**Background**

Plants that ship bagged and boxed goods need a weatherproof cover on each finished pallet load. We need a stretch hood machine. It makes a hood from gusseted film tube, stretches it and pulls it down over a load standing on a pallet conveyor. We expect to build 40 a year, to order.

**Goals**

- Cover loads up to 1,200 x 1,200 mm and 1,600 mm high, including a pallet 144 mm high.
- Bring the hood's edge at least 40 mm below the pallet's deck.
- Hood 50 loads an hour, two shifts a day.
- Hold the stretched film's pull: up to 2 kN along and 2 kN across at each corner.
- Build cost of at most 70,000 euros.

**Constraints**

- Conveyor: 400 mm high and up to 1,400 mm wide. Under it, the lowest 250 mm above the floor is free. Nothing may stand on the floor on its far side.
- Room: 5,500 mm long, 3,100 mm wide and 5,000 mm high, with a full reel in place.
- Film: 1,070 mm wide when flat, on reels with 76 mm cores, 700 to 800 mm in diameter and up to 500 kg. Reels are changed from floor level.
- Mass without the reel: 1,800 kg. The machine may be anchored to the floor.
- Supply: 400 V three-phase, 9 kW; compressed air at 6 bar.
- If a suspension or drive part fails at standstill, no raised unit may fall more than 50 mm.
- Dry, dusty packing hall, 5 to 40 °C.
- Safety to EN 415-6. The site supplies the fence.

---

**What the load asks for**

The pallet's deck is at 400 + 144 = 544 mm. The fingers that carry the hood must therefore reach below 504 mm, yet stay above the conveyor. The hood must cover 1,456 mm of goods, the overlap and half the load's width across the top: 1,456 + 48 + 600 = 2,104 mm. Fifty loads an hour leaves 72 s for each.

**Two columns beside the conveyor**

A four-post portal would carry the hoist evenly, but two posts would stand on the conveyor's far side, which must stay free. I use two columns on the near side, 2,080 mm apart inside, with a frame that reaches over the load. Legs 160 mm deep run forward under the conveyor and end 205 mm above the floor.

Making the hood directly above the load would save a movement. But a 2.1 m hood above a load whose top is at 2.0 m uses 4.1 m before frame and sealer find room, and the reel would hang overhead. So sealer and film lift stand between the columns, with the reel behind them. The stretch frame has 1,700 mm of travel to fetch each hood.

**Hanging 800 kg ahead of the columns**

Carriage, frame, beams and corners are estimated at 807 kg. With 5 kg of film on each finger, the hoist holds 827 x 9.81 = 8.1 kN. A counterweight would shrink the motor but add about 800 kg, so it loses on mass.

A 3 kW geared motor at 25:1 turns 17-tooth sprockets. It gives 472 N m / 51.8 mm = 9.1 kN at 310 mm/s. Each side has a 12B-1 chain.

The chains pull 664 mm ahead of the columns, close to the moving unit's centre of mass. While the hoist travels, its guide rollers then carry about 0.5 kN each. Chains at the columns would load them several times more. The worst case comes at standstill with the frame drawn back: about 4.7 kN a roller.

The top beams are 80 x 160 x 3 tube. At the drive's 16 kN peak, the chain's downward pull alone gives 8 kN x 664 mm / 59,800 mm³ = 89 MPa at the post.

For falls, each column has a rack of 40 mm pitch. A spring pushes a bolt into it, and air draws the bolt back only for a commanded descent.

**A frame that rolls past its own rollers**

Three rollers a side carry the frame, and two are always engaged. At both ends of the stroke its centre passes the outer roller by more than 50 mm, so the tracks are channels that hold the rollers from above and below. Frame, beams, corners and film come to 594 kg. Accelerating them at 1 m/s² takes about 600 N, and the 0.55 kW chain drive gives 900 N.

Welded widths scatter, so every roller stud sits on shims that set 0.2 mm of side play.

**Stretching at four corners**

Air cylinders of 80 mm bore could pull 2 kN, but opposed cylinders would not stay in step. Right- and left-hand ball screws keep opposite fingers centred. Four 0.75 kW servo motors with 7:1 gearheads give 4.4 kN to each beam, or 2.2 kN a finger, and 2.25 kN a finger the other way.

Each finger is folded from 3 mm sheet, and a 4 mm back closes its upper 200 mm to a box. The combined pull of 2.83 kN, 270 mm below its root, makes 764 N m. Over a section modulus of 17,400 mm³ that is 44 MPa. The two blocks on each rail stand 135 mm apart and take the couple between film and screw. It is largest on the frame's rails, where the two lie 627 mm apart in height: 2 kN x 627 / 135 = 9.3 kN a block.

A rubber wheel gathers the film against an acetal idler in each finger. Its cylinder presses with 225 N. Even at a friction of 0.8 the wheel slips at 11.7 N m, below its motor's 14 N m.

**Making a hood without pushing film**

The film lift comes down between the open jaws, takes the cut end and pulls it up. Film is never pushed. The lift weighs about 105 kg, or 1.03 kN; two 0.37 kW geared motors on its shaft give 1.5 kN together. With a single motor, one failed gearbox or brake would drop the lift. So each has a 5 N m brake, which at 15:1 holds 75 N m, and the lift needs only 1.03 kN x 40.6 mm = 42 N m. A ball screw spreads its two arms, and air cylinders work the clamps.

The seal is made above the cut, so no seam passes the ploughs that part the gussets. Two cylinders press with 2.1 kN on 1,380 x 5 mm of the heating band: 0.30 N/mm². A rodless cylinder drives the knife.

The reel turns in safety chucks, with a handwheel at each end for threading. Film at 50 N on a 400 mm radius needs 20 N m; the drive gives 120 N m. The rest accelerates the reel while a dancer pays out stored film.

**Forty machines a year**

Castings would need patterns for few pieces. The structure is S235 tube, sawn and welded, with laser-cut and folded sheet. Roller tracks are S355 channel. Large weldments are powder coated, corners and clamps zinc plated, and the tracks oiled. Seats for the size 35 rails are drilled after welding, because welding moves them.

Cost decides the drives. Servos go only on the four stretch screws; the other motor axes get standard three-phase geared or drum motors. Rails, screws, chains, chucks, bearings and cylinders are catalogue units.

**Cables that follow the motion**

Hanging loops feed the carriage and the film lift. Two level loops on the frame's nose feed the beams, and short loops the corners. Stand, carriage, frame and lift each have an earth stud, so no roller or chain has to carry fault current.

**Building and servicing it**

The side frames are joined to the sealer and hoist bases by bolted ties. Film lift and carriage are lowered into their channels before the top ties close them in. The stretch frame, built as one unit, runs in from the front. Reel, cables and skins follow. The hoist drive lifts out of open slots as one unit, and screwed hatches open the columns.

**Check against the brief**

- Load size: met, but tight. The stretched fingers clear a 1,200 mm load by 71 mm along the conveyor and only 19 mm across it, so the conveyor must guide the pallet closer than that: can the buyer's?
- Hood length: to be tested. The lift's 2,111 mm, less 150 mm to clear the jaws, plus 143 mm between seal and mouth, gives the 2,104 mm that the load asks for. With a travel of 2,100 mm the film would have to stretch 11 mm in height. Even 2,111 mm leaves nothing spare, so the test must show how much the film shortens as it is stretched sideways. Whatever it loses, the lift's travel must gain.
- Overlap: to be tested. The fingers reach 496 mm, 48 mm below the deck, but the film's edge may spring up as it leaves them. Beyond 8 mm of that, the hoist needs a longer stroke.
- Rate: to be tested. At rated speeds, drawing and sealing take 18 s (3 s of it assumed for the seal), opening and gathering 11 s, running out and stretching 8 s, down and up 16 s: 53 s. The frame's run back isn't in this sum and must fit into the other 19 s; the pallet can change while the next hood is made. Two-shift life is also to be tested.
- Film pull: met by the drives, with 2.2 and 2.25 kN for the 2 kN asked. Not shown for the steel: the forks at the screws, the corner plates and their welds have no fatigue sum yet, and need one before release.
- Conveyor space: met. The legs end at 205 mm, within the free 250 mm, and nothing stands on the far side, but photocells under the frame's front come down to 310 mm there, so the fence must enclose it: may it stand there?
- Room: met. About 4,940 mm long with an 800 mm reel, 2,740 mm wide and 4,456 mm high, in a room of 5,500 x 3,100 x 5,000 mm.
- Reel: met for core, diameter and width. At 500 kg the spindles see about 121 MPa in bending, reversing with each turn. That leaves out the notch of each cross-pin hole, so their fatigue must be worked out, and then their life is to be tested. The axis is 1,690 mm up, within reach of a lift truck.
- Mass: missed. The estimate is 2,130 kg. It also leaves the hoist only 1 kN in hand. The machine must be anchored. Losing 330 kg would mean lighter sections throughout, which the model doesn't have: can the buyer's floor and transport take the mass as it is?
- Supply: to be tested. All motors and the seal are rated at 10.6 kW together, against the 9 kW supplied, so the controller must be set never to run them all at full power at once. The model has no such setting yet. Hoist, lift, reel, feed, wheels and seal make 6.8 kW of that, before motor losses. The cylinders are sized for 6 bar.
- Fall: to be tested for the carriage. At standstill a tooth lies within one 40 mm pitch below each bolt, but the catch's speed and strength are unproven. The blow on bolt and rack must be worked out first. To be tested for the film lift too. It has no catch, but if one of its gearboxes or brakes fails, the other motor's brake holds 75 N m against the 42 N m needed. A test must show that the lift sinks less than 50 mm if one chain breaks. During a commanded descent the carriage's bolts are held back, so that drop must be tested too.
- Dust and temperature: to be tested. Rails have wipers and the flange bearings are sealed.
- EN 415-6: to be assessed with the site's fence.
- Cost: not costed. A priced parts list must be set against the 70,000 euros. Laser-cut weldments, catalogue units and few servos serve it.

design.py (build123d, millimetres) builds the pieces and their assembly, and ends with product, the parts list, where each made piece names the folder of its shop programs. Its other words: bodies: what moves as one, the first standing still; joins: how the copies of a body hold; joints: a tree, each at 0 in the pose drawn; stops: copies that meet at the end of a range; couples: gears, screws, belts and cables; cables: drawn only; order: each copy with the way it comes from, and how far; show: about six seconds of the product at work; stands: false if it is held, hung or bolted down; mounted: what a wall, door or bench holds; yearly: how many are made in a year; spec: the ratings, loads, sizes and flows of such a product; drives: what moves each axis; tools: tool points with their payload. Part 1 of 7:

FILE: design.py
import math
from collections import namedtuple
from functools import cache

from build123d import *


# x runs across the machine, y from the nose to the reel (0 at the columns' front), z up.
# A piece is drawn for the +x side, about the origin of its unit: stand, stretch frame, corner or bought unit.

# ---------------------------------------------------------------- strokes
HOIST_STROKE = 2460  # takes the fingers below the deck of a pallet on the lowest conveyor
TRANSFER_STROKE = 1700
STRETCH_X_STROKE = 450
STRETCH_Y_STROKE = 420
PRESS_STROKE = 70  # of the cylinder's 75, so that it still pulls when the wheel is down
LIFT_STROKE = 2111
FETCH = 240  # the lift also goes this far down, and takes the cut end from the film guides
SPREAD_STROKE = 475  # takes the clamps past the film's edges
OPEN_STROKE = 640
CLAMP_STROKE = 15  # of the cylinder's 20
JAW_STROKE = 90  # of the cylinders' 100; the clamps come down between the open jaws
KNIFE_STROKE = 1300
NIP_STROKE = 20  # of the cylinders' 25
LOCK_STROKE = 20
DANCER_SWING = 55  # stores 500 of film

# ---------------------------------------------------------------- columns
X_IN, X_OUT = 1040, 1120  # inner and outer face of a side frame
DEPTH = 1335
BASE_Z = (40, 200)
TOP_Z = (3950, 4110)
LEG_Y, JIB_Y = -770, -732  # front ends of base beam and top beam
WALL, STUD_WALL = 3, 2  # tube walls
POST = 120
FRONT_STUD_Y, REAR_STUD_Y = (285, 335), (897, 957)
RUNG_Z, RUNG = (725, 2240, 2685), 50
LIFTING_Y, LIFTING_Z, LIFTING_D = (-50, 955), 120, 100
END_PLATE = 12
SKIN, GUSSET, SKIN_STRIP = 1.2, 3, (20, 3)
SEAM_Y, GUSSET_Y, GUSSET_Z = 918, (-576, 325), (3350, 4037)
HATCH_Y, HATCH_Z = (335, 895), (2261, 2713)
RECESS_Y, RECESS_Z, RECESS_X = (410, 890), (245, 720), 1000
DOOR_Y, DOOR_X, FAR_DOOR_Z, NEAR_DOOR_Z = (320, 690), 1165, (880, 1680), (1020, 1430)
SIGN, FAR_SIGN_AT, NEAR_SIGN_AT = (410, 240), (700, 3662), (712, 3592)
STRIP_Y, STRIP_Z, STRIP, BAR = (450, 600), (1980, 4080), 5, 10
EDGE_X, EDGE_Y, EDGE_WALL, FACING = (1040, 1100), -52, 2, 2
UPPER_EDGE_Z, LOWER_EDGE_Z = (2200, 3285), (1000, 2100)
GUARD_Z, GUARD, WASHER = (1600, 2390), 4, 1.6
GUARD_RAIL, GUARD_RAIL_WALL, GUARD_RAIL_Z = 30, 2, (1650, 1995, 2340)
SWITCH_BAR_Y, SWITCH, SWITCH_FACE = (907, 947), 40, 30
LEG_FOOT, LUG_Z = (1080, -812), (110, 130)
SIDE_FOOT_X, SIDE_FOOT_Y, FOOT_PLATE = 995, (-170, 1060), 10
PHOTOCELL_AT = (1335, -9, 940)
RISER, FRONT_RISER = (1080, 1085), (1080, 200)  # cables rise here, behind the skins
ENTRY_Y, ENTRY_Z, CABLE_WAY, HOSE_WAY = (245, 330), (92, 168), 50, 16
TOP_WAY, LINER_WAY, LOCK_WAY = (960, 4040), (245, 290), (-20, 3020)

# ---------------------------------------------------------------- ties
FRONT_TIE_Y, REAR_TIE_Y, REAR_TIE_Z = (-100, 0), (915, 995), (60, 180)
TOP_TIE_Y, TOP_TIE_Z = (-410, -290), (3960, 4100)
TIE_X = X_IN - END_PLATE
TRAY_X, TEE_X, TEE_Z, TEE_GUSSET, STALK_X = (1, 881), 585, 600, 50, 311
HOIST_PLATE_X, HOIST_PLATE = (-70, 124), 20

# ---------------------------------------------------------------- guides and chains
CHANNEL = (80, 30, 8)  # width, height and wall of the roller track
ROLLER_D, ROLLER_W, ROLLER_REACH, TRACK_ROLLER_REACH = 63.5, 24, 53.8, 51.8
SHIM, SHIM_BORE, STUD_SHOULDER, STUD_SHANK = 2, 21, 40, 26  # each roller stud is shimmed, by 0 to 4, until its axial roller runs 0.2 from the track
Buffer = namedtuple("Buffer", "d height thread")
BUFFER, HOIST_BUFFER, TOP_BUFFER, TRANSFER_BUFFER = Buffer(20, 25, 6), Buffer(80, 80, 12), Buffer(40, 30, 8), Buffer(40, 40, 8)
BUFFER_X, STOP, BUFFER_PAD, OVERRUN = 1020, 8, 10, 1
HOIST_GUIDE_Z, LIFT_GUIDE_Z, LIFT_STOP_Z = (312, 3950), (1342 - FETCH, 3841), 3869  # end stops
HOIST_GUIDE_Y, HOIST_ROLLER_Z = 50, (2830, 3780)
RACK_Y, RACK_X, RACK_PITCH, RACK_UNDERCUT = (-10, 10), (1006, 1024, 1038), 40, 8  # the teeth's tips, their roots and the back
PIN_AT, BOLT, BOLT_X, PIN_BOSS = (-3, 2900), (20, 25), (946, 1002), 25  # the anti-fall bolt, drawn back
HOIST_CAM_Z, LIFT_CAM_Z, CAM_GAP = (3380, 3430), (1410, 1460), 8
Chain = namedtuple("Chain", "pitch roller tooth")
HEAVY, LIGHT = Chain(19.05, 12.07, 11), Chain(12.7, 8.51, 7.2)  # ISO 606 12B-1 and 08B-1
HOIST_TEETH, IDLER_TEETH, LIGHT_TEETH = 17, 26, 20
HOIST_R, IDLER_R, LIGHT_R = (c.pitch / 2 / math.sin(math.pi / n) for c, n in ((HEAVY, HOIST_TEETH), (HEAVY, IDLER_TEETH), (LIGHT, LIGHT_TEETH)))
HOIST_CHAIN_X, HOIST_SHAFT, HOIST_BRACKET_X = 1005, (168, 170), (885, 900)
IDLER_Y, IDLER_Z, IDLER_SLEEVE = (-585, 82), 4078, 43
AXLE_D, AXLE_HEAD, AXLE_BOSS = 30, (35, 5), 45
CHAIN_LUG, ANCHOR_LUG, ANCHOR_STEM, TENSIONER = 20, 12, 14, (-36, 25, 55)  # the tensioner's tip, shoulder and clevis

# ---------------------------------------------------------------- carriage
PLATE_X, LIFT_PLATE_X = (966, 976), (968, 976)  # the rollers overhang these plates and bend them
PLATE = PLATE_X[1] - PLATE_X[0]
TRACK_Z, TRACK_ROLLER_Y = 3357, (-990, -200, 600)
CHEEK_X, CHEEK_TIP, CHEEK_TOP, CHEEK_Z = (985, 1145), (-1047, 3395), (-162, 3910), 3290
CHEEK_REAR = -26
SPACERS = [(-339, 3639), (-947, 3363), (-155, 3358)]
UPPER_ANCHOR, LOWER_ANCHOR = (IDLER_Y[0] - IDLER_R, 3505), (HOIST_SHAFT[0] - HOIST_R, 2790)
CROSS_BEAM_Y, CROSS_BEAM_Z = (-40, 40), (3850, 3950)
LOW_BEAM_Y, LOW_BEAM_Z = (-77, -37), (2780, 2860)
REFLECTOR_AT, REFLECTOR, REFLECTOR_ROD = (810, -115, 2730), (90, 60), 220
HOIST_BUFFER_AT = (900, sum(LOW_BEAM_Y) / 2, LOW_BEAM_Z[0] - HOIST_STROKE - OVERRUN - HOIST_BUFFER.height)
TOP_BUFFER_AT, TOP_PAD = (962, -312, TOP_TIE_Z[0] - 3 * OVERRUN - TOP_BUFFER.height), 50
TRANSFER_SHAFT, TRANSFER_CHAIN_X, TRANSFER_CHAIN_Z, TRANSFER_MOTOR_X = (-125, 4020), PLATE_X[0] - IDLER_SLEEVE, 3730, -774

# ---------------------------------------------------------------- stretch frame, y measured from the load's centre
LOAD_Y = -1042
FRAME_Z = (3295, 3495)
TRANSFER_STOP, TRANSFER_STOP_PLATE = Vector(938, LOAD_Y + TRANSFER_STROKE / 2, 3289), 25  # the buffers stand back to back on it
DOG, DOG_H, DOG_GAP, DOG_SENSOR_D, DOG_SENSOR_TIP = 50, 48, 2, 12, PLATE + 4
DOG_Y, DOG_Z = (TRANSFER_STROKE + TRANSFER_STOP_PLATE) / 2 + TRANSFER_BUFFER.height + OVERRUN, TRACK_Z - CHANNEL[0] / 2
DOG_SENSORS = [(TRANSFER_STOP.Y + way * (DOG_Y - (TRANSFER_STROKE + DOG_SENSOR_D) / 2), 3302) for way in (-1, 1)]  # a dog covers one only beyond the stroke
TRACK_END, TRACK_FLARE, TRACK_RAMP = 955, 5, 25  # a ramp at each end of a flange leads the rollers in
WEB_X, BOX_X, FRAME_GUSSET, BOX_HOLE = (900, 904), 954, 4, (-415, 3450)
MEMBER_Y, MEMBER_Z = (910, 990), 3415
RAIL_Y = sum(MEMBER_Y) / 2
SEAT, RAIL_H, BLOCK_H, BLOCK_HOLES = 12, 31, 55, 50  # roller rail guide, size 35
STRETCH_RAIL, ARM_RAIL, RAIL_PITCH, RAIL_STOP = (-652, 68), (-557, 83), 80, 8
BLOCK_PITCH, STRETCH_SEAT_W = 135, 70  # two blocks to a rail take the film's pull as a couple, and the seat reaches the tube's side walls
SMALL_BLOCK_H, SMALL_BLOCK_HOLES, SMALL_RAIL_PITCH = 30, (36, 32), 60  # ball rail guide, size 20
PRESS_RAIL_X, CLAMP_RAIL_X = (-42, 118), (-58, 42)
SADDLE, SADDLE_FORK, CORNER_FORK = 20, 15, 25  # plates that carry the film's pull
SADDLE_Z = MEMBER_Z + SEAT + BLOCK_H
FINGER_X, FINGER_Y, BLOCK_OFFSET = 720, 668, 60
BEAM_X = FINGER_X + BLOCK_OFFSET
BEAM_W, BEAM_Z, BEAM_END = 80, (3350, 3550), 883
SADDLE_X = (BEAM_X - BLOCK_PITCH - 36, BEAM_X + 46)
X_SCREW_Z, X_NUT, X_POST = 3620, 718, (890, 900)
Y_SCREW, Y_NUT, Y_MOTOR = (690, 3535), 700, 995
Y_SPIGOT, Y_SHAFT, COUPLING, COUPLING_GRIP = 50, 49, (40, 66), 25
SCREW_D, SCREW_LEAD, NUT_HOLES = 25, 20, 58  # ball screws
NOSE_Y, NOSE_X, NOSE_Z, NOSE_STEP, NOSE_SHEET = (-1313, -993), (905, 960), (3293, 3765), 3420, 2
NOTCH_X, NOTCH_Z, RIM = (400, 522), 3640, 85
BOARD_BOX_X, BOARD_BOX_Z, BOARD_BOX_DEPTH = (-865, -655), (3327, 3486), 70
BOARD_BOX_LUG = (4, 50, 30)
BOARD, BOARD_HOLES, STANDOFF = (96, 56, 1.6), (86, 46), 8
SENSOR_TERMINALS, TERMINAL_ROW, LEAD_ROW, LEAD_WAYS = (-22, 0, 22), 21, 55, (-26, 0, 26)
BOARD_WAYS = [(sum(BOARD_BOX_X) / 2 + x, sum(BOARD_BOX_Z) / 2 + z) for x, z in [(0, LEAD_ROW), *[(x, -LEAD_ROW) for x in LEAD_WAYS]]]
LOOP_X, LOOP_Y, LOOP_R, LOOP_Z = 780, -910, 115, 3770  # the cable loops on the nose
PROBES = [(720, -945, 2770), (-720, -945, 2770)]
NOSE_PROBE, NOSE_DRAIN = (-867, -1056, 2810), (-800, -1100)

# ---------------------------------------------------------------- corner, X outward along the diagonal, Z = 0 under its plate
CORNER_PLATE = 20
CORNER_Z = BEAM_Z[0] - SEAT - BLOCK_H - CORNER_PLATE
FINGER_LENGTH, FINGER_W, FINGER_WEB, FINGER_EDGE, FINGER_SHEET = 295, 70, 35, -30, 3
SHOE, SHOE_R, FINGER_BACK = 12, 18, (4, 200)
NIP_Z, NIP_IDLER_X, NIP_IDLER_D, WHEEL_D, WHEEL_W, FILM = -245, 15, 50, 130, 40, 0.1
WHEEL_X = NIP_IDLER_X + (NIP_IDLER_D + WHEEL_D) / 2 + FILM
HEAD_X, HEAD_TOP, EAR_Y, GUARD_Y = (194, 202), -22, (24, 30), (-42, -36)
BRIDGE, BRIDGE_Y = 10, (-44, 6)
CORD_Z = CORNER_Z - FINGER_LENGTH - SHOE / 2

# ---------------------------------------------------------------- film lift
LIFT_SHAFT, LIFT_CHAIN_X, LIFT_IDLER_Z, LIFT_MOTOR_X = (1177, 4021), 989, 1024, 800
LIFT_GUIDE_Y, LIFT_ROLLER_Z = 1275, (1400, 1700)
CROSSBAR_Y, CROSSBAR_Z = (1235, 1315), (1498, 1618)
ARM_X, ARM_Z, ARM_H, ARM_TIP, ARM_WEB = 285, 1592, 112, 70, 325
ROOT_Y = CROSSBAR_Y[0] - SEAT - BLOCK_H
SPREAD_SCREW, SPREAD_NUT, SPREAD_POST = (1204, 1450), 250, (900, 910)  # under the crossbar, so that the lift rises into the frame
CLAMP_X, CLAMP_Y, TIP_X, TIP_Z = 270, 222, 85, 1340
BAG_Y, OPENER_PORT = 620, (305, 1130)  # the middle of the open bag

# ---------------------------------------------------------------- sealer
# The film rises from the nip past the ploughs, is cut above them and sealed above the cut, so no seam has to pass a plough
FILM_Y, SEAL_Z, SEALER_X = 940, 1240, (920, 926)
SEAL_LENGTH, BAND, BAND_W, BAND_TERMINAL, JAW_CYLINDER_X = 1400, 3, 5, 25, 280
ANVIL_Y = FILM_Y + 43
JAW_Y = (ANVIL_Y - JAW_STROKE - 31, ANVIL_Y - JAW_STROKE - 6)
JAW_BEAM_Y, JAW_BEAM_Z = (715, 815), (SEAL_Z - 104, SEAL_Z - 44)
ANVIL_BEAM_Y, ANVIL_BEAM_Z, CUTTER_Y = (ANVIL_Y + 28, ANVIL_Y + 128), (SEAL_Z - 30, SEAL_Z + 30), 1045
LOWER_GUIDE_Y, LOWER_GUIDE_Z, UPPER_GUIDE_Z, GUIDE_SHEET = 750, (720, 1000), (975, TIP_Z - FETCH - 20), 1.5  # the clamps stay above the upper guides while the lift's buffers give
UPPER_GAP, GUIDE_FLANGE, PLOUGH_X = 46, 31, 430
FEED_Z, FILM_ROLLER_D, FEED_FACE, FEED_AXLE, FEED_FLATS, FEED_SCREW_X, DRUM_LUG = 925, 80, 870, 918, 17, 899, 12
TABLE_Y, TABLE_Z = (350, 950), (500, 560)

# ---------------------------------------------------------------- reel
REEL, REEL_D, REEL_W, CORE_D = (2110, 1690), 700, 1070, 76
STAND_X, ARM_END, STAND_Z, STAND_POST_Y = (1040, 1100), 1950, (1482, 1582), (1470, 1550)
BRACE_Z, BRACE_ANGLE, BRACE, POST_HOLE_Z = 870, 30, 70, 138
HOUSING_X, HOUSING_WALL, SHELF, CHUCK_X, JOURNAL_D = (850, 930), 10, 20, 735, 30
NEAR_HANDWHEEL_X, FAR_HANDWHEEL_X = -1165, 985
REAR_ROLLERS = [(1650, 1532), (1510, 1380)]
DANCER_PIVOT, DANCER_REACH, DANCER_X, DANCER_W, DANCER_TIE = (1200, 130), 310, (1018, 1026), 50, 120
DANCER_BUSH = (9, 1)  # overall length and flange

# ---------------------------------------------------------------- bought units, to their catalogue sizes
Gear = namedtuple("Gear", "bore box width offset motor reach thread holes")  # box: x0, x1, y0, y1 about the output
HOIST_GEAR = Gear(40, (-105, 150, -105, 148), 180, 19, 200, 675, 12, None)
TRANSFER_GEAR = Gear(25, (-60, 60, -60, 85), 90, 50, 155, 436, 8, 60)
LIFT_GEAR = Gear(25, (-60, 60, -60, 85), 90, 50, 150, 400, 8, 60)
REEL_GEAR = Gear(25, (-60, 60, -60, 85), 90, 50, 130, 420, 8, 60)
STRETCH_GEAR = Gear(20, (-55, 55, -55, 80), 90, 40, 96, 320, 8, 60)
SMALL_GEAR = Gear(14, (-40, 40, -40, 55), 56, 30, 100, 228, 6, 46)
PIN = {40: 12, 25: 8, 14: 4}  # the cross pin of a hub, by its bore
Bearing = namedtuple("Bearing", "bore side holes flange boss height thread")
BEARING_40, BEARING_25 = Bearing(40, 130, 102, 16, 110, 50, 12), Bearing(25, 95, 70, 14, 74, 36, 10)  # ISO 3228 four-bolt units
BEARING_20 = Bearing(20, 68, 49.5, 22, 57, 62, 6)  # ball screw support unit FK20, with M6 screws on a circle of 70
Guided = namedtuple("Guided", "length width height gap yoke stroke rods bolts thread taps")
JAW_CYLINDER = Guided(155, 148, 64, 2, 15, JAW_STROKE + 10, [(-55, 32), (55, 32)], [(-80, -30), (-80, 30)], 8, [(0, 10), (0, 54)])
NIP_CYLINDER = Guided(65, 84, 42, NIP_STROKE + 2, 10, 0, [(-30, 21), (30, 21)], [(-45, -18), (-45, 18)], 6, [(0, 21)])
PRESS_CYLINDER = Guided(105, 32, 40, 7, 12, PRESS_STROKE, [(0, 20)], [(-50, -11), (-50, 11)], 5, [(0, 20)])  # these two only push and pull: a rail takes the moment
CLAMP_CYLINDER = Guided(57, 26, 24, CLAMP_STROKE + 2, 8, 0, [(0, 12)], [(-35, -8), (-35, 8)], 4, [(0, 12)])
RODLESS = (45, 40, 55)  # width, height, height over the slider
OPENER_X, CUTTER_X = (-92, OPEN_STROKE + 98), (-110, KNIFE_STROKE + 110)  # the opener's slider runs on a ball guide, which takes the moment of its overhung clamp

CLEARANCE = {3: 3.4, 4: 4.5, 5: 5.5, 6: 6.6, 8: 9, 10: 11, 12: 13.5, 20: 22}
PITCH = {3: 0.5, 4: 0.7, 5: 0.8, 6: 1, 8: 1.25, 10: 1.5, 12: 1.75, 20: 2.5}
BEND = 1.5  # inside radius, in thicknesses
CUT = Mode.SUBTRACT


# ================================================================ features
WAYS = {"x": Vector(1, 0, 0), "y": Vector(0, 1, 0), "z": Vector(0, 0, 1)}
RIGHT, LEFT, BACK, FRONT, UP, DOWN = (1, 0, 0), (-1, 0, 0), (0, 1, 0), (0, -1, 0), (0, 0, 1), (0, 0, -1)


def level(axis, at):
    """The sketch plane square to an axis. Its coordinates are (y, z), (x, z) or (x, y)."""
    return {"x": Plane.YZ.offset(at), "y": Plane.XZ.offset(-at), "z": Plane.XY.offset(at)}[axis]


def around(middle, size):
    return middle - size / 2, middle + size / 2


def square(u, v, pitch):
    return [(a, b) for a in around(u, pitch) for b in around(v, pitch)]


def rectangle(u, v, r=0):
    return [(u[0], v[0], r), (u[1], v[0], r), (u[1], v[1], r), (u[0], v[1], r)]


def outline(points):
    """A polygon; a third number rounds that corner."""
    with BuildSketch() as sketch:
        Polygon(*[p[:2] for p in points], align=None)
        for u, v, r in (p for p in points if len(p) > 2 and p[2]):
            fillet(sketch.vertices().sort_by_distance((u, v, 0))[0], r)
    return sketch.sketch


def plate(axis, span, points, mode=Mode.ADD):
    extrude(level(axis, min(span)) * outline(points), abs(span[1] - span[0]), dir=WAYS[axis], mode=mode)


def block(x, y, z, mode=Mode.ADD):
    plate("z", z, rectangle(x, y), mode)


def rounds(axis, span, d, centres=((0, 0),), mode=Mode.ADD):
    with BuildSketch() as sketch:
        with Locations(*centres):
            Circle(d / 2)
    extrude(level(axis, min(span)) * sketch.sketch, abs(span[1] - span[0]), dir=WAYS[axis], mode=mode)


def holes(axis, span, d, centres=((0, 0),)):
    rounds(axis, span, d, centres, CUT)


def slot(axis, span, centre, width, top):
    """A slot that is open at the edge `top`, for a shaft that is laid in."""
    holes(axis, span, width, [centre])
    plate(axis, span, rectangle(around(centre[0], width), sorted((centre[1], top))), CUT)


def tube(axis, span, u, v, wall):
    """A rectangular hollow section."""
    plate(axis, span, rectangle(u, v, 2 * wall))
    plate(axis, span, rectangle((u[0] + wall, u[1] - wall), (v[0] + wall, v[1] - wall), wall), CUT)


def track(axis, span, back, way, middle):
    """The rollers' channel, with its back at x = back and its flanges pointing that way along x."""
    width, height, wall = CHANNEL
    plate(axis, span, rectangle((back, back + way * height), around(middle, width)))
    plate(axis, span, rectangle((back + way * wall, back + way * height), around(middle, width - 2 * wall)), CUT)


def fold_section(path, t, r):
    """The section of a folded sheet, whose thickness lies to the left of the path."""
    points = [Vector(*p) for p in path]
    lefts = [Vector(p.Y - q.Y, q.X - p.X).normalized() for p, q in zip(points, points[1:])]
    near, far = [], []
    for p, before, after in zip(points, [lefts[0], *lefts], [*lefts, lefts[-1]]):
        q, turn = p + (before + after) * (t / (1 + before.dot(after))), before.cross(after).Z
        radii = (0, 0) if abs(turn) < 1e-9 else (r + t, r) if turn > 0 else (r, r + t)
        near.append((p.X, p.Y, radii[0]))
        far.append((q.X, q.Y, radii[1]))
    return near + far[::-1]


def folded(axis, span, path, t, r=None):
    plate(axis, span, fold_section(path, t, r or BEND * t))


def pan(axis, span, points, t, flanges=None):
    """A sheet at span[0] with flanges that reach to span[1]. flanges: {edge: (from, to)} in mm along it; all edges if left out."""
    way, height, relief = math.copysign(1, span[1] - span[0]), abs(span[1] - span[0]), (BEND + 1.5) * t
    plate(axis, (span[0], span[0] + way * t), points)
    corners = [level(axis, span[0]).from_local_coords(Vector(*p[:2])) for p in points]
    middle, up, edges = sum(corners, Vector()) / len(corners), WAYS[axis] * way, []
    for k, limits in (flanges or dict.fromkeys(range(len(corners)))).items():
        p, q = corners[k], corners[(k + 1) % len(corners)]
        along = (q - p).normalized()
        inward = up.cross(along) * math.copysign(1, up.cross(along).dot(middle - p))
        start, end = limits or (0, (q - p).length)
        edges.append((Plane(p, x_dir=inward, z_dir=inward.cross(up)), along, start, min(end, (q - p).length)))
    for plane, along, start, end in edges:
        extrude(Pos(along * start) * (plane * outline(rectangle((0, relief), (0, t)))), end - start, dir=along, mode=CUT)
    for plane, along, start, end in edges:
        section = outline(fold_section([(0, height), (0, 0), (relief, 0)], t, BEND * t))
        extrude(Pos(along * (start + relief)) * (plane * section), end - start - 2 * relief, dir=along)


def turned(profile):
    """A round piece about Z, from its half section (radius, z)."""
    revolve(Plane.XZ * outline(profile), Axis.Z)


def shaft_section(d, z0, z1, chamfer_size=1):
    return [(0, z0), (d / 2 - chamfer_size, z0), (d / 2, z0 + chamfer_size), (d / 2, z1 - chamfer_size), (d / 2 - chamfer_size, z1), (0, z1)]


def bores(places, d, z0, z1):
    with Locations(*[place * Pos(0, 0, (z0 + z1) / 2) for place in places]):
        Cylinder(d / 2, z1 - z0, mode=CUT)


# ================================================================ placing
def at(origin, z_dir=UP, x_dir=None):
    return Location(Plane(origin, x_dir=x_dir, z_dir=z_dir))


def image(place, own="x", across="x", middle=0, offset=0):
    """The mirror image of a place, for a piece that is symmetric about its own plane square to `own`, at `offset`."""
    plane = Plane(place)
    axes = {"x": plane.x_dir, "y": plane.y_dir, "z": plane.z_dir}

    def flip(v):
        return v - WAYS[across] * (2 * v.dot(WAYS[across]))

    origin = flip(plane.origin + axes[own] * (2 * offset)) + WAYS[across] * (2 * middle)
    axes[own] = -axes[own]
    return at(origin, flip(axes["z"]), flip(axes["x"]))


def both(place, own="x"):
    return [place, image(place, own)]


def pair(piece, own, place=Location()):
    """A piece on the +x side and its twin on the -x side."""
    offset = piece.bounding_box().center().dot(WAYS[own])
    return [place * piece, image(place, own, offset=offset) * piece]


def four(piece, own, middle, place=Location()):
    """A piece, its twin beyond y = middle, and the twins of both on the -x side."""
    other = image(place, own, "y", middle, piece.bounding_box().center().dot(WAYS[own]))
    return [*pair(piece, own, place), *pair(piece, own, other)]


def copies(piece, places):
    return [place * piece for place in places]


def within(outer, inner):
    """Each inner place in each outer one."""
    return [a * b for a in outer for b in inner]


# ================================================================ screws and pins
# Every screw and nut on a drive, a rail or a moving unit goes in with medium thread locker, which the joins leave out
class Screws:
    """A set of equal screws. Each place is the middle of the face under the head, with Z out of the work."""

    def __init__(self, kind, d, length, places):
        self.kind, self.d, self.length, self.places = kind, d, length, places

    def inside(self, *outer):
        return Screws(self.kind, self.d, self.length, within(outer, self.places))

    def both(self):
        return Screws(self.kind, self.d, self.length, self.places + [image(p) for p in self.places])

    def cornered(self):
        return Screws(self.kind, self.d, self.length, cornered(self.places))

    def under(self, depth):
        return within(self.places, [Pos(0, 0, -depth)])

    def copies(self):
        return copies(make_screw(self.kind, self.d, self.length), self.places)


def screws(kind, d, length, way, depth, points):
    """Screws whose heads face that way, on the level `depth`, at the points of that level's sketch plane."""
    axis = "xyz"[[abs(c) for c in way].index(1)]
    return Screws(kind, d, length, [at(level(axis, depth).from_local_coords(Vector(*p)), way) for p in points])


def clearance(*sets):
    for s in sets:
        bores(s.places, CLEARANCE[s.d], -s.length, 0)


def access(s, d, reach):
    """Holes for head and key in the wall that lies over the screws."""
    bores(s.places, d, 0.5 * s.d, reach)


def riveted(*sets):
    """Holes for rivet nuts, in walls too thin to tap."""
    for s in sets:
        bores(s.places, s.d + 3, -s.length, 0)


def tapped(*sets, past=6):
    for s in sets:
        bores(s.places, s.d, -s.length - past, 0)


def pin_place(z):
    """A cross pin through a hub, along the hub's Y."""
    return at((0, 0, z), BACK)


def pinned(places, d):
    bores(places, d, -40, 40)


CAP, BUTTON, FLUSH, GRUB = "ISO4762", "ISO7380", "ISO10642", "ISO4026"
KEY = {3: 2.5, 4: 3, 5: 4, 6: 5, 8: 6, 10: 8, 12: 10}
CAP_HEAD = {3: 5.5, 4: 7, 5: 8.5, 6: 10, 8: 13, 10: 16, 12: 18}
NUT = {5: (8, 4.7), 6: (10, 5.2), 8: (13, 6.8), 10: (16, 8.4), 12: (18, 10.8), 20: (30, 10)}  # across flats, height; M20 is the thin nut


@cache
def make_screw(kind, d, length):
    r = d / 2
    head = {CAP: [(r, 0), (CAP_HEAD[d] / 2, 0), (CAP_HEAD[d] / 2, 0.9 * d), (CAP_HEAD[d] / 2 - 0.1 * d, d), (0, d)],
            BUTTON: [(r, 0), (0.875 * d, 0), (0.875 * d, 0.1 * d), (0.7 * d, 0.36 * d), (0.4 * d, 0.55 * d), (0, 0.55 * d)],
            FLUSH: [(r, -0.62 * d), (1.12 * d, 0), (0, 0)],
            GRUB: [(r, 0), (0, 0)]}[kind]
    with BuildPart() as p:
        turned([(0, -length), (r - 0.5, -length), (r, 0.5 - length), *head])
        with BuildSketch(Plane.XY.offset(head[-1][1])):
            RegularPolygon({CAP: KEY[d], GRUB: d / 2}.get(kind, 0.62 * d) / 2, 6, major_radius=False)
        extrude(amount=-0.4 * d, mode=CUT)
    return p.part


@cache
def make_nut(d):
    with BuildPart() as p:
        with BuildSketch():
            RegularPolygon(NUT[d][0] / 2, 6, major_radius=False)
            Circle(d / 2, mode=CUT)
        extrude(amount=NUT[d][1])
    return p.part


@cache
def make_pin(d, length):
    with BuildPart() as p:
        turned(shaft_section(d, -length / 2, length / 2, 0.5))
    return p.part


# ================================================================ where the units sit
FRAME = Pos(0, LOAD_Y, 0)
HALF_TURN = Rot(Z=180)


def in_frame(pieces):
    return [FRAME * piece for piece in pieces]


SIGNS = [(1, 1), (-1, 1), (1, -1), (-1, -1)]  # far rear, near rear, far front, near front
CORNERS = [FRAME * Pos(sx * FINGER_X, sy * FINGER_Y, CORNER_Z) * Rot(Z=math.degrees(math.atan2(sy, sx))) for sx, sy in SIGNS]
HANDS = [sx * sy for sx, sy in SIGNS]  # neighbouring corners are mirror images, which keeps their motors clear of the bag clamps


def cornered(places, own="x", offset=0):
    return [corner * (p if hand > 0 else image(p, own, "y", offset=offset)) for corner, hand in zip(CORNERS, HANDS) for p in places]


def in_corners(piece, own):
    return copies(piece, cornered([Location()], own, piece.bounding_box().center().dot(WAYS[own])))


HOIST_MOTOR = at((27, *HOIST_SHAFT), RIGHT, UP)
HOIST_SPROCKETS = both(at((HOIST_CHAIN_X, *HOIST_SHAFT), LEFT, UP), "y")
HOIST_BEARINGS = both(at((HOIST_BRACKET_X[1], *HOIST_SHAFT), RIGHT, UP))
HOIST_IDLERS = [p for y in IDLER_Y for p in both(at((HOIST_CHAIN_X, y, IDLER_Z), RIGHT))]
HOIST_ROLLERS = [p for z in HOIST_ROLLER_Z for p in both(at((PLATE_X[1] + SHIM, HOIST_GUIDE_Y, z), RIGHT))]
TRACK_ROLLERS = [p for y in TRACK_ROLLER_Y for p in both(at((PLATE_X[0] - SHIM, y, TRACK_Z), LEFT))]
LIFT_ROLLERS = [p for z in LIFT_ROLLER_Z for p in both(at((LIFT_PLATE_X[1] + SHIM, LIFT_GUIDE_Y, z), RIGHT))]
LIFT_STOPS = both(at((BUFFER_X, LIFT_GUIDE_Y, LIFT_GUIDE_Z[0]), UP, RIGHT), "y")
TOP_STOPS = both(at((BUFFER_X, LIFT_GUIDE_Y, LIFT_STOP_Z), DOWN, RIGHT), "y")
TRANSFER_BUFFERS = [p for y, way in zip(around(TRANSFER_STOP.Y, TRANSFER_STOP_PLATE), (FRONT, BACK)) for p in both(at((TRANSFER_STOP.X, y, TRANSFER_STOP.Z), way))]
LOCKS = both(at((PLATE_X[0] - PIN_BOSS, *PIN_AT), LEFT, UP), "y")
SWITCH_PLACES = [(HOIST_CAM_Z[0] - HOIST_STROKE - SWITCH_FACE / 2, FRONT), (LIFT_CAM_Z[0] - FETCH - SWITCH_FACE / 2, BACK),
                 (HOIST_CAM_Z[1] + SWITCH_FACE / 2, FRONT), (LIFT_CAM_Z[1] + LIFT_STROKE + SWITCH_FACE / 2, BACK)]  # a cam covers a face only beyond the stroke
SWITCHES = [at((BAR - X_IN, sum(SWITCH_BAR_Y) / 2, z), RIGHT, facing) for z, facing in SWITCH_PLACES]
DOG_SENSOR_PLACES = [at((PLATE_X[1], *p), RIGHT) for p in DOG_SENSORS]
TRANSFER_MOTOR = at((TRANSFER_MOTOR_X, *TRANSFER_SHAFT), LEFT, UP)
TRANSFER_SPROCKETS = both(at((TRANSFER_CHAIN_X, *TRANSFER_SHAFT), LEFT, UP), "y")
TRANSFER_BEARINGS = both(at((PLATE_X[1], *TRANSFER_SHAFT), RIGHT, UP))
TRANSFER_IDLERS = [p for y in around(TRANSFER_SHAFT[0], 4 * LIGHT_R + 30) for p in both(at((TRANSFER_CHAIN_X, y, TRANSFER_CHAIN_Z + LIGHT_R), RIGHT))]
LIFT_MOTOR = at((LIFT_MOTOR_X, *LIFT_SHAFT), LEFT, FRONT)
LIFT_SHIFTS = [Location(), Pos(-2 * LIFT_MOTOR_X, 0, 0)]  # of two equal motors, either of whose brakes holds the lift alone
LIFT_SPROCKETS = both(at((LIFT_CHAIN_X, *LIFT_SHAFT), LEFT, FRONT), "y")
LIFT_BEARINGS = both(at((X_IN, *LIFT_SHAFT), LEFT, UP))
LIFT_IDLERS = both(at((LIFT_CHAIN_X, LIFT_SHAFT[0], LIFT_IDLER_Z), RIGHT))
REEL_MOTOR = at((REEL_GEAR.width / 2 - STAND_X[1], *REEL), RIGHT, DOWN)
REEL_BEARINGS = [*both(at((HOUSING_X[0], *REEL), LEFT, UP)), *both(at((HOUSING_X[1], *REEL), RIGHT, UP))]
CHUCKS = both(at((CHUCK_X, *REEL), RIGHT, UP), "y")
HANDWHEELS = [at((FAR_HANDWHEEL_X, *REEL), RIGHT, UP), at((NEAR_HANDWHEEL_X, *REEL), LEFT, UP)]
DANCER_PIVOTS = both(at((DANCER_X[1], *DANCER_PIVOT), LEFT))
DANCER_ROLLER = (DANCER_PIVOT[0] + DANCER_REACH, DANCER_PIVOT[1])
TILT_SENSOR_AT = at((DANCER_X[0], DANCER_PIVOT[0] + 205, DANCER_PIVOT[1]), LEFT, BACK)

X_RAIL = at((BEAM_X, RAIL_Y, MEMBER_Z + SEAT), UP, RIGHT)
X_RAILS = [p for rail in (X_RAIL, image(X_RAIL, "y", "y")) for p in both(rail, "y")]
Y_RAILS = [at((sx * BEAM_X, sy * (FINGER_Y + BLOCK_OFFSET), BEAM_Z[0] - SEAT), DOWN, (0, sy, 0)) for sx, sy in SIGNS]
ARM_RAILS = both(at((ARM_X, CROSSBAR_Y[0] - SEAT, ARM_Z), FRONT, LEFT), "y")
BLOCKS = [Location(), Pos(-BLOCK_PITCH, 0, 0)]
X_ENDS = [FRAME, FRAME * HALF_TURN]  # the front drive, and the rear one
X_MOTOR = at((X_POST[0] - STRETCH_GEAR.width / 2, -RAIL_Y, X_SCREW_Z), LEFT, FRONT)
X_BEARING = at((-X_POST[0], -RAIL_Y, X_SCREW_Z), RIGHT, UP)
X_NUTS = [at((sx * X_NUT, sy * RAIL_Y, X_SCREW_Z), (-sx, 0, 0), BACK) for sx, sy in SIGNS]
Y_MOTORS = both(at((Y_SCREW[0], -Y_MOTOR, Y_SCREW[1]), FRONT, UP), "y")
Y_BEARINGS = [at((sx * Y_SCREW[0], sy * BEAM_END, Y_SCREW[1]), (0, -sy, 0), UP) for sx, sy in SIGNS]
Y_NUTS = [at((sx * Y_SCREW[0], sy * Y_NUT, Y_SCREW[1]), (0, -sy, 0), RIGHT) for sx, sy in SIGNS]
PRESS = at((HEAD_X[0] - PRESS_CYLINDER.gap - PRESS_CYLINDER.yoke, -62, 0), DOWN, RIGHT)
PRESS_RAIL = at((87, -20, 0), DOWN, RIGHT)
WHEEL = at((WHEEL_X, 0, NIP_Z), BACK, UP)
WHEEL_MOTOR = WHEEL * Pos(0, 0, EAR_Y[1] + SMALL_GEAR.width / 2)
NIP_IDLER = at((NIP_IDLER_X, 0, NIP_Z), BACK, UP)
PRESSES, PRESS_RAILS, WHEELS, WHEEL_MOTORS = (cornered([p], "y") for p in (PRESS, PRESS_RAIL, WHEEL, WHEEL_MOTOR))

SPREAD_MOTOR = at((SPREAD_POST[0] - SMALL_GEAR.width / 2, *SPREAD_SCREW), LEFT, DOWN)
SPREAD_BEARING = at((-SPREAD_POST[0], *SPREAD_SCREW), RIGHT, UP)
SPREAD_NUTS = both(at((SPREAD_NUT, *SPREAD_SCREW), LEFT, BACK), "y")
OPENERS = both(at((ARM_WEB, CLAMP_Y, ARM_Z), LEFT, BACK), "y")
CLAMP, CLAMP_RAIL = at((CLAMP_X - 8, CLAMP_Y + 30, ARM_Z), LEFT, BACK), at((CLAMP_X - 8, CLAMP_Y + 16, ARM_Z + 50), LEFT, BACK)
CLAMPS, CLAMP_RAILS = ([*both(p, "y"), *both(image(p, "y", "y", BAG_Y), "y")] for p in (CLAMP, CLAMP_RAIL))
JAW_CYLINDERS = both(at((JAW_CYLINDER_X, JAW_Y[0] - JAW_CYLINDER.gap - JAW_CYLINDER.yoke, JAW_BEAM_Z[1] + SEAT), UP, BACK), "y")
CUTTER = at((-KNIFE_STROKE / 2, CUTTER_Y, ANVIL_BEAM_Z[0] - SEAT), DOWN, RIGHT)
FEED_ROLLERS = [(FILM_Y + way * FILM_ROLLER_D / 2, FEED_Z) for way in (1, -1)]
NIP_CYLINDERS = both(at((SEALER_X[0], FEED_ROLLERS[1][0] - FEED_FLATS / 2 - NIP_CYLINDER.gap - NIP_CYLINDER.yoke, FEED_Z), LEFT, BACK), "y")
BOARD_AT = at((sum(BOARD_BOX_X) / 2, NOSE_Y[0] + NOSE_SHEET - STANDOFF, sum(BOARD_BOX_Z) / 2), FRONT, RIGHT)

BOX_LUG = 3
TERMINAL_BOX, SMALL_BOX, VALVE_BOX, HOIST_BOX = (190, 110, 75), (110, 70, 50), (130, 110, 45), (195, 190, 222)
CARRIAGE_BOX, FRAME_BOX, TILT_SENSOR = (300, 200, 56), (600, 200, 120), (50, 36, 20)  # the boxes hold 76 and 64 terminals
BASE_BOX_AT, TOP_BOX_AT = at((X_OUT, 230, 135), RIGHT, BACK), at((X_OUT, 1180, 4035), RIGHT, BACK)
HEIGHT_SENSOR_Y, LENS_AT, TARGET_Z = 730, (0, 26), 3790
HEIGHT_SENSORS = both(at((X_IN, HEIGHT_SENSOR_Y, 4030), LEFT, BACK))
VALVE_BOX_AT = at((X_OUT + SKIN, 85, 1630), RIGHT, UP)
CARRIAGE_BOX_AT, LIFT_BOX_AT = at((PLATE_X[1], 770, 3600), RIGHT, UP), at((680, 1283, CROSSBAR_Z[0]), DOWN, RIGHT)
FRAME_BOX_AT = at((0, -1150, FRAME_Z[0]), UP, RIGHT)
BASE_EARTH, CARRIAGE_EARTH = at((X_IN, 380, 120), LEFT), at((PLATE_X[1], 715, 3385), RIGHT)
FRAME_EARTH, LIFT_EARTH = FRAME * at((100, NOSE_Y[1], 3460), FRONT), at((800, 1283, CROSSBAR_Z[0]), DOWN)
HOIST_BOX_AT = at((-382, 92, BASE_Z[1] + 6), UP, RIGHT)


# ================================================================ screw patterns
def gear_screws(g, length, kind=CAP, grip=10):
    return screws(kind, g.thread, length, DOWN, -g.width / 2 - grip, square(0, 0, g.holes))


def bearing_screws(b, length):
    return screws(CAP, b.thread, length, UP, b.flange, square(0, 0, b.holes))


def collar_screw(b):
    return screws(GRUB, 6, 10, RIGHT, b.bore / 2 + 10, [(0, b.height - 5)])


def cylinder_screws(c, length):
    return screws(CAP, c.thread, length, UP, c.height, c.bolts)


def yoke_screws(c, kind, d, length, grip):
    return screws(kind, d, length, RIGHT, c.gap + c.yoke + grip, c.taps)


def rodless_screws(x):
    return screws(CAP, 6, 50, UP, RODLESS[1], [(u, v) for u in (x[0] + 15, x[1] - 15) for v in (-14, 14)])


def box_screws(size, length=16):
    return screws(CAP, 6, length, UP, BOX_LUG, [(-size[0] / 2 - 12, 0), (size[0] / 2 + 12, 0)])


def rail_screws(span):
    return screws(CAP, 8, 30, UP, RAIL_H - 12, [(x, 0) for x in range(span[0] + RAIL_PITCH // 2, span[1], RAIL_PITCH)])


def small_rail_screws(span):
    return screws(CAP, 5, 16, UP, 9, [(x, 0) for x in range(span[0] + 20, span[1], SMALL_RAIL_PITCH)])


def small_block_screws(grip):
    return screws(CAP, 5, grip + 6, UP, SMALL_BLOCK_H + grip, [(u, v) for u in around(0, SMALL_BLOCK_HOLES[0]) for v in around(0, SMALL_BLOCK_HOLES[1])])


def dancer_stop(angle, reach, side):
    """Where a screw's head meets the upper or lower edge of the dancer's arm."""
    return tuple(Vector(*DANCER_PIVOT) + Vector(reach, side * (DANCER_W + CAP_HEAD[8] + 0.2) / 2).rotate(Axis.Z, angle))[:2]


SKIN_X = X_OUT + SKIN
REAR_SKIN_SCREWS = screws(BUTTON, 6, 16, RIGHT, SKIN_X, [(1232, 250 + 251 * k) for k in range(15)] + [(935, z) for z in (485, 1019, 1558, 2097, 2727, 3349, 3880)])
MAIN_SKIN_SCREWS = screws(BUTTON, 6, 16, RIGHT, SKIN_X, [(y, 246 + 432 * k) for y in (40, 305) for k in range(8)] + [(908, z) for z in (225, 805, 1980, 3100, 3880)])
HATCH_SCREWS = screws(BUTTON, 6, 16, RIGHT, SKIN_X, [(y, z) for y in (365, 865) for z in (2274, 2700)])
RECESS_SCREWS = screws(BUTTON, 6, 16, RIGHT, SKIN_X, [((FRONT_STUD_Y[1] + REAR_STUD_Y[0]) / 2 + 260 * k, RUNG_Z[0] + RUNG / 2) for k in (-1, 0, 1)])
GUSSET_SCREWS = screws(BUTTON, 6, 16, RIGHT, X_OUT + GUSSET, [(-541 + 212 * k, 4015) for k in range(5)] + [(y, 3381 + 210 * k) for y in (52, 307) for k in range(3)])
LINER_SCREWS = screws(BUTTON, 6, 16, LEFT, X_IN - SKIN, [(y, z) for y in (103, 310) for z in (420, 2050, 3700)])
STRIP_SCREWS = screws(BUTTON, 6, 20, LEFT, X_IN - STRIP, [(y, z) for y in (475, 575) for z in (2265, 4030)])
BAR_SCREWS = screws(BUTTON, 6, 25, LEFT, X_IN - BAR, [(927, z) for z in (850, 2200, 3500)])
EDGE_SCREWS = screws(BUTTON, 6, 20, FRONT, -FACING - EDGE_WALL, [(1070, z) for z in (1100, 2000, 2300, 3185)])
EDGE_BRACKET_SCREWS = screws(CAP, 6, 20, FRONT, -FACING - 3, [(1080, 2130), (1080, 2170)])
FACING_SCREWS = screws(BUTTON, 6, 16, FRONT, -FACING, [(1080, 260), (1080, 820)])
GUARD_RAIL_SCREWS = screws(BUTTON, 6, 16, BACK, DEPTH + GUARD_RAIL_WALL, [(1070, z) for z in GUARD_RAIL_Z])
GUARD_SCREWS = screws(BUTTON, 6, 20, BACK, DEPTH + GUARD_RAIL + GUARD + WASHER, [(x, z) for z in GUARD_RAIL_Z for x in (-990, -330, 330, 990)])
SWITCH_SCREWS = screws(CAP, 5, 40, UP, SWITCH - 7, [(0, -20), (0, 20)])
LOW_TIE_SCREWS = screws(CAP, 12, 16, RIGHT, X_IN + WALL, [p for y in LIFTING_Y for p in square(y, LIFTING_Z, 46)])
TOP_TIE_SCREWS = screws(CAP, 12, 16, RIGHT, X_IN + WALL, [(y, 3983) for y in (-385, -350, -315)])
REAR_TIE_SCREWS = screws(CAP, 10, 16, RIGHT, X_IN + WALL, [(y, z) for y in (1268, 1312) for z in (3891, 3915)])

TRAY_SCREWS = screws(BUTTON, 6, 16, BACK, FRONT_TIE_Y[1] + SKIN, [(x, 85) for x in around(sum(TRAY_X) / 2, 400)]).both()
TRAY_REAR_SCREWS = screws(BUTTON, 6, 16, FRONT, REAR_TIE_Y[0] - SKIN, [(x, 156) for x in around(sum(TRAY_X) / 2, 400)]).both()
HOIST_FOOT_SCREWS = screws(CAP, 12, 40, BACK, HOIST_GEAR.box[3] + HOIST_PLATE, [(u, v) for u in (60, 125) for v in (-60, 60)])
HOIST_BEARING_SCREWS = bearing_screws(BEARING_40, 30).inside(*HOIST_BEARINGS)
LIFT_BEARING_SCREWS = screws(CAP, 10, 30, DOWN, -WALL, square(0, 0, BEARING_25.holes)).inside(*LIFT_BEARINGS)
TRANSFER_BEARING_SCREWS = bearing_screws(BEARING_25, 35).inside(*TRANSFER_BEARINGS)
REEL_BEARING_SCREWS = bearing_screws(BEARING_25, 25).inside(*REEL_BEARINGS)
LIFT_MOTOR_SCREWS = gear_screws(LIFT_GEAR, 20).inside(LIFT_MOTOR)
TRANSFER_MOTOR_SCREWS = gear_screws(TRANSFER_GEAR, 20).inside(TRANSFER_MOTOR)
REEL_MOTOR_SCREWS = gear_screws(REEL_GEAR, 20).inside(REEL_MOTOR)
IDLER_SCREW = screws(CAP, 12, 75, DOWN, -10, [(0, 0)])
LOCK_SCREWS = screws(CAP, 6, 70, UP, 60, [(-17, -17), (17, 17), (-17, 17), (17, -17)])
CHEEK_SCREWS = screws(BUTTON, 8, 16, RIGHT, CHEEK_X[1], SPACERS)
REAR_ROLLER_SCREWS = screws(CAP, 10, 20, RIGHT, STAND_X[0] + WALL, REAR_ROLLERS)
FEED_ROLLER_SCREWS = Screws(CAP, 8, 25, [at((FEED_SCREW_X, y + FEED_FLATS / 2 + grip, z), BACK) for (y, z), grip in zip(FEED_ROLLERS, (DRUM_LUG, 0))])
NIP_CYLINDER_SCREWS = cylinder_screws(NIP_CYLINDER, 50).inside(*NIP_CYLINDERS)
DANCER_SCREWS = screws(CAP, 10, 20, RIGHT, DANCER_X[1], [DANCER_ROLLER])
DANCER_STOPS = screws(CAP, 8, 10, LEFT, TIE_X, [dancer_stop(0, 100, -1), dancer_stop(DANCER_SWING, 45, 1)])
TILT_SENSOR_SCREWS = box_screws(TILT_SENSOR, 10).inside(TILT_SENSOR_AT)
BASE_BOX_SCREWS = box_screws(TERMINAL_BOX).inside(BASE_BOX_AT)
TOP_BOX_SCREWS = box_screws(TERMINAL_BOX).inside(TOP_BOX_AT)
HEIGHT_SENSOR_SCREWS = box_screws(SMALL_BOX).inside(*HEIGHT_SENSORS)
VALVE_BOX_SCREWS = box_screws(VALVE_BOX).inside(VALVE_BOX_AT)
CARRIAGE_BOX_SCREWS = box_screws(CARRIAGE_BOX, 10).inside(CARRIAGE_BOX_AT)
LIFT_BOX_SCREWS, FRAME_BOX_SCREWS = box_screws(SMALL_BOX).inside(LIFT_BOX_AT), box_screws(FRAME_BOX).inside(FRAME_BOX_AT)
HOIST_BOX_SCREWS = box_screws(HOIST_BOX, 10).inside(HOIST_BOX_AT)

SADDLE_SCREWS = screws(CAP, 8, 30, UP, BLOCK_H + SADDLE, square(0, 0, BLOCK_HOLES))
ROOT_SCREWS = screws(CAP, 8, 20, UP, BLOCK_H + 10, square(0, 0, BLOCK_HOLES))
CORNER_SCREWS = screws(FLUSH, 8, 30, UP, BLOCK_H + CORNER_PLATE, square(0, 0, BLOCK_HOLES))
NUT_SCREWS = screws(CAP, 6, 22, UP, 12, [(-NUT_HOLES / 2, 0), (NUT_HOLES / 2, 0)])
SCREW_BEARING_SCREWS = bearing_screws(BEARING_20, 30)
X_MOTOR_SCREWS = gear_screws(STRETCH_GEAR, 20).inside(X_MOTOR)
Y_MOTOR_SCREWS = screws(CAP, 6, 16, UP, 10, square(0, 0, 80))
FRONT_GUSSET_SCREWS = screws(BUTTON, 8, 20, RIGHT, BOX_X + FRAME_GUSSET, [(y, 3455) for y in (-960, -820, -680)])
REAR_GUSSET_SCREWS = screws(BUTTON, 8, 20, RIGHT, BOX_X + FRAME_GUSSET, [(y, 3455) for y in (800, 880, 960)])
DOG_X, DOG_HOLES = 922, around(DOG_Y + DOG / 2, 30)
DOG_SCREWS = screws(CAP, 8, 55, DOWN, DOG_Z - DOG_H, [(DOG_X, way * y) for way in (1, -1) for y in DOG_HOLES])
TRACK_SCREWS = screws(FLUSH, 6, 20, RIGHT, WEB_X[1] + CHANNEL[2], [(172 * k, TRACK_Z + 18) for k in range(-5, 6)])
NOSE_SCREWS = screws(BUTTON, 6, 16, DOWN, NOSE_Z[0], [(x, -975) for x in (-850, -300, 300, 850)])
NOSE_WALL_SCREWS = screws(BUTTON, 6, 16, FRONT, NOSE_Y[1], [(x, MEMBER_Z - 30) for x in (-850, -510, -170, 170, 510, 850)])
LOOP_SCREWS = screws(BUTTON, 6, 16, UP, LOOP_Z + 3, [(330, -970), (700, -970)])
NOSE_TAB_SCREWS = screws(CAP, 6, 10, BACK, -MEMBER_Y[1], [(740, 3738)])
BOARD_SCREWS = screws(CAP, 3, 6, UP, BOARD[2], [(u, v) for u in around(0, BOARD_HOLES[0]) for v in around(0, BOARD_HOLES[1])]).inside(BOARD_AT)
BOARD_BOX_SCREWS = Screws(BUTTON, 4, 8, [at((x, NOSE_Y[0] - BOARD_BOX_DEPTH / 2, sum(BOARD_BOX_Z) / 2), way) for x, way in zip(BOARD_BOX_X, (LEFT, RIGHT))])
PRESS_SCREWS = cylinder_screws(PRESS_CYLINDER, 50).inside(PRESS)
PRESS_RAIL_SCREWS, BRIDGE_SCREWS = small_rail_screws(PRESS_RAIL_X).inside(PRESS_RAIL), small_block_screws(BRIDGE).inside(PRESS_RAIL)
HEAD_SCREWS = yoke_screws(PRESS_CYLINDER, CAP, 6, 16, HEAD_X[1] - HEAD_X[0]).inside(PRESS)
WHEEL_MOTOR_SCREWS = gear_screws(SMALL_GEAR, 16, BUTTON, EAR_Y[1] - EAR_Y[0]).inside(WHEEL_MOTOR)
NIP_SCREW = screws(BUTTON, 8, 80, BACK, FINGER_W / 2, [(NIP_IDLER_X, NIP_Z)])

SPREAD_MOTOR_SCREWS = gear_screws(SMALL_GEAR, 20).inside(SPREAD_MOTOR)
CHAIN_CLAMP_SCREWS = screws(CAP, 6, 25, LEFT, LIFT_PLATE_X[0], [(1197, z) for z in around(ARM_Z, 30)])
OPENER_SCREWS = rodless_screws(OPENER_X).inside(*OPENERS)
CLAMP_SCREWS = cylinder_screws(CLAMP_CYLINDER, 30).inside(*CLAMPS)
CLAMP_BASE_SCREWS = screws(CAP, 6, 16, UP, 0, [(-30, -20), (-30, 20)]).inside(*CLAMPS)
CLAMP_RAIL_SCREWS, LUG_SCREWS = small_rail_screws(CLAMP_RAIL_X).inside(*CLAMP_RAILS), small_block_screws(6).inside(*CLAMP_RAILS)
CLAMP_FINGER_SCREWS = yoke_screws(CLAMP_CYLINDER, BUTTON, 5, 14, 8).inside(*CLAMPS)
JAW_CYLINDER_SCREWS = cylinder_screws(JAW_CYLINDER, 75).inside(*JAW_CYLINDERS)
JAW_SCREWS = yoke_screws(JAW_CYLINDER, CAP, 8, 35, JAW_Y[1] - JAW_Y[0]).inside(*JAW_CYLINDERS)
ANVIL_SCREWS = screws(CAP, 8, 16, BACK, ANVIL_BEAM_Y[0] + WALL, [(x, SEAL_Z) for x in (-600, -200, 200, 600)])
BAND_SCREWS = screws(CAP, 5, 35, RIGHT, SEAL_LENGTH / 2 + BAND_TERMINAL, [(ANVIL_Y + 15, SEAL_Z)]).both()
CUTTER_SCREWS = rodless_screws(CUTTER_X).inside(CUTTER)
BLADE_SCREWS = screws(CAP, 6, 12, UP, RODLESS[2] + 3, [(0, -20), (0, 20)]).inside(CUTTER)
GUIDE_SCREWS = screws(CAP, 5, 16, RIGHT, SEALER_X[1], [(y, z) for y, span in ((LOWER_GUIDE_Y + 18, LOWER_GUIDE_Z), *((y, UPPER_GUIDE_Z) for y in around(FILM_Y, UPPER_GAP + 36)))
                                                       for z in (span[0] + 30, span[1] - 30)])
PLOUGH_SCREWS = screws(CAP, 6, 25, RIGHT, SEALER_X[1], [(FILM_Y, UPPER_GUIDE_Z[1] - drop) for drop in (14, 44)])

HOIST_PINS = within(HOIST_SPROCKETS, [pin_place(26)])
TRANSFER_PINS, LIFT_PINS = (within(places, [pin_place(22)]) for places in (TRANSFER_SPROCKETS, LIFT_SPROCKETS))
CHUCK_PIN, HANDWHEEL_PIN, WHEEL_PIN = pin_place(52), pin_place(8), pin_place(-27)  # the chuck's pin is near the spindle's end, where the reel bends it least
REEL_PINS = [*within(CHUCKS, [CHUCK_PIN]), *within(HANDWHEELS, [HANDWHEEL_PIN])]


# ================================================================ bought units
def make_gear_case(g, box_side=-1):
    """A right-angle gearbox with its motor. The hollow output lies along Z, the motor along X, the mounting face at -Z."""
    r, half, neck = g.motor / 2, g.width / 2, g.box[1] + max(0.25 * g.motor, 36)
    cowl, axis = neck + 0.55 * (g.reach - neck), [(g.offset, 0)]
    with BuildPart() as p:
        plate("z", (-half, half), rectangle(g.box[:2], g.box[2:], 8))
        rounds("x", (g.box[1], neck), min(0.6 * g.motor, g.width - 4), axis)
        rounds("x", (neck - 8, neck), 0.92 * g.motor, axis)
        with BuildSketch(level("x", neck)):
            with Locations(*axis):
                Circle(0.84 * r)
                with PolarLocations(0.86 * r, 20):
                    Rectangle(0.2 * r, 0.06 * r)
        extrude(amount=cowl - neck)
        rounds("x", (cowl, g.reach), g.motor, axis)
        fillet(p.edges().group_by(Axis.X)[-1], 0.3 * r)
        holes("x", (g.reach - 2, g.reach), 1.1 * r, axis)
        plate("z", (box_side * 0.7 * r, box_side * 1.5 * r), rectangle((neck + 4, cowl - 2), around(g.offset, 1.1 * r), 6))  # terminal box
        holes("z", (-half, half), g.bore + 16.1)
        tapped(gear_screws(g, 20) if g.holes else HOIST_FOOT_SCREWS)
    return p.part


def make_left_gear_case():
    """The small gearmotor, ordered with its output on the other side."""
    with BuildPart() as p:
        add(make_gear_case(SMALL_GEAR, 1))
        mirror(about=Plane.XZ, mode=Mode.REPLACE)
    return p.part
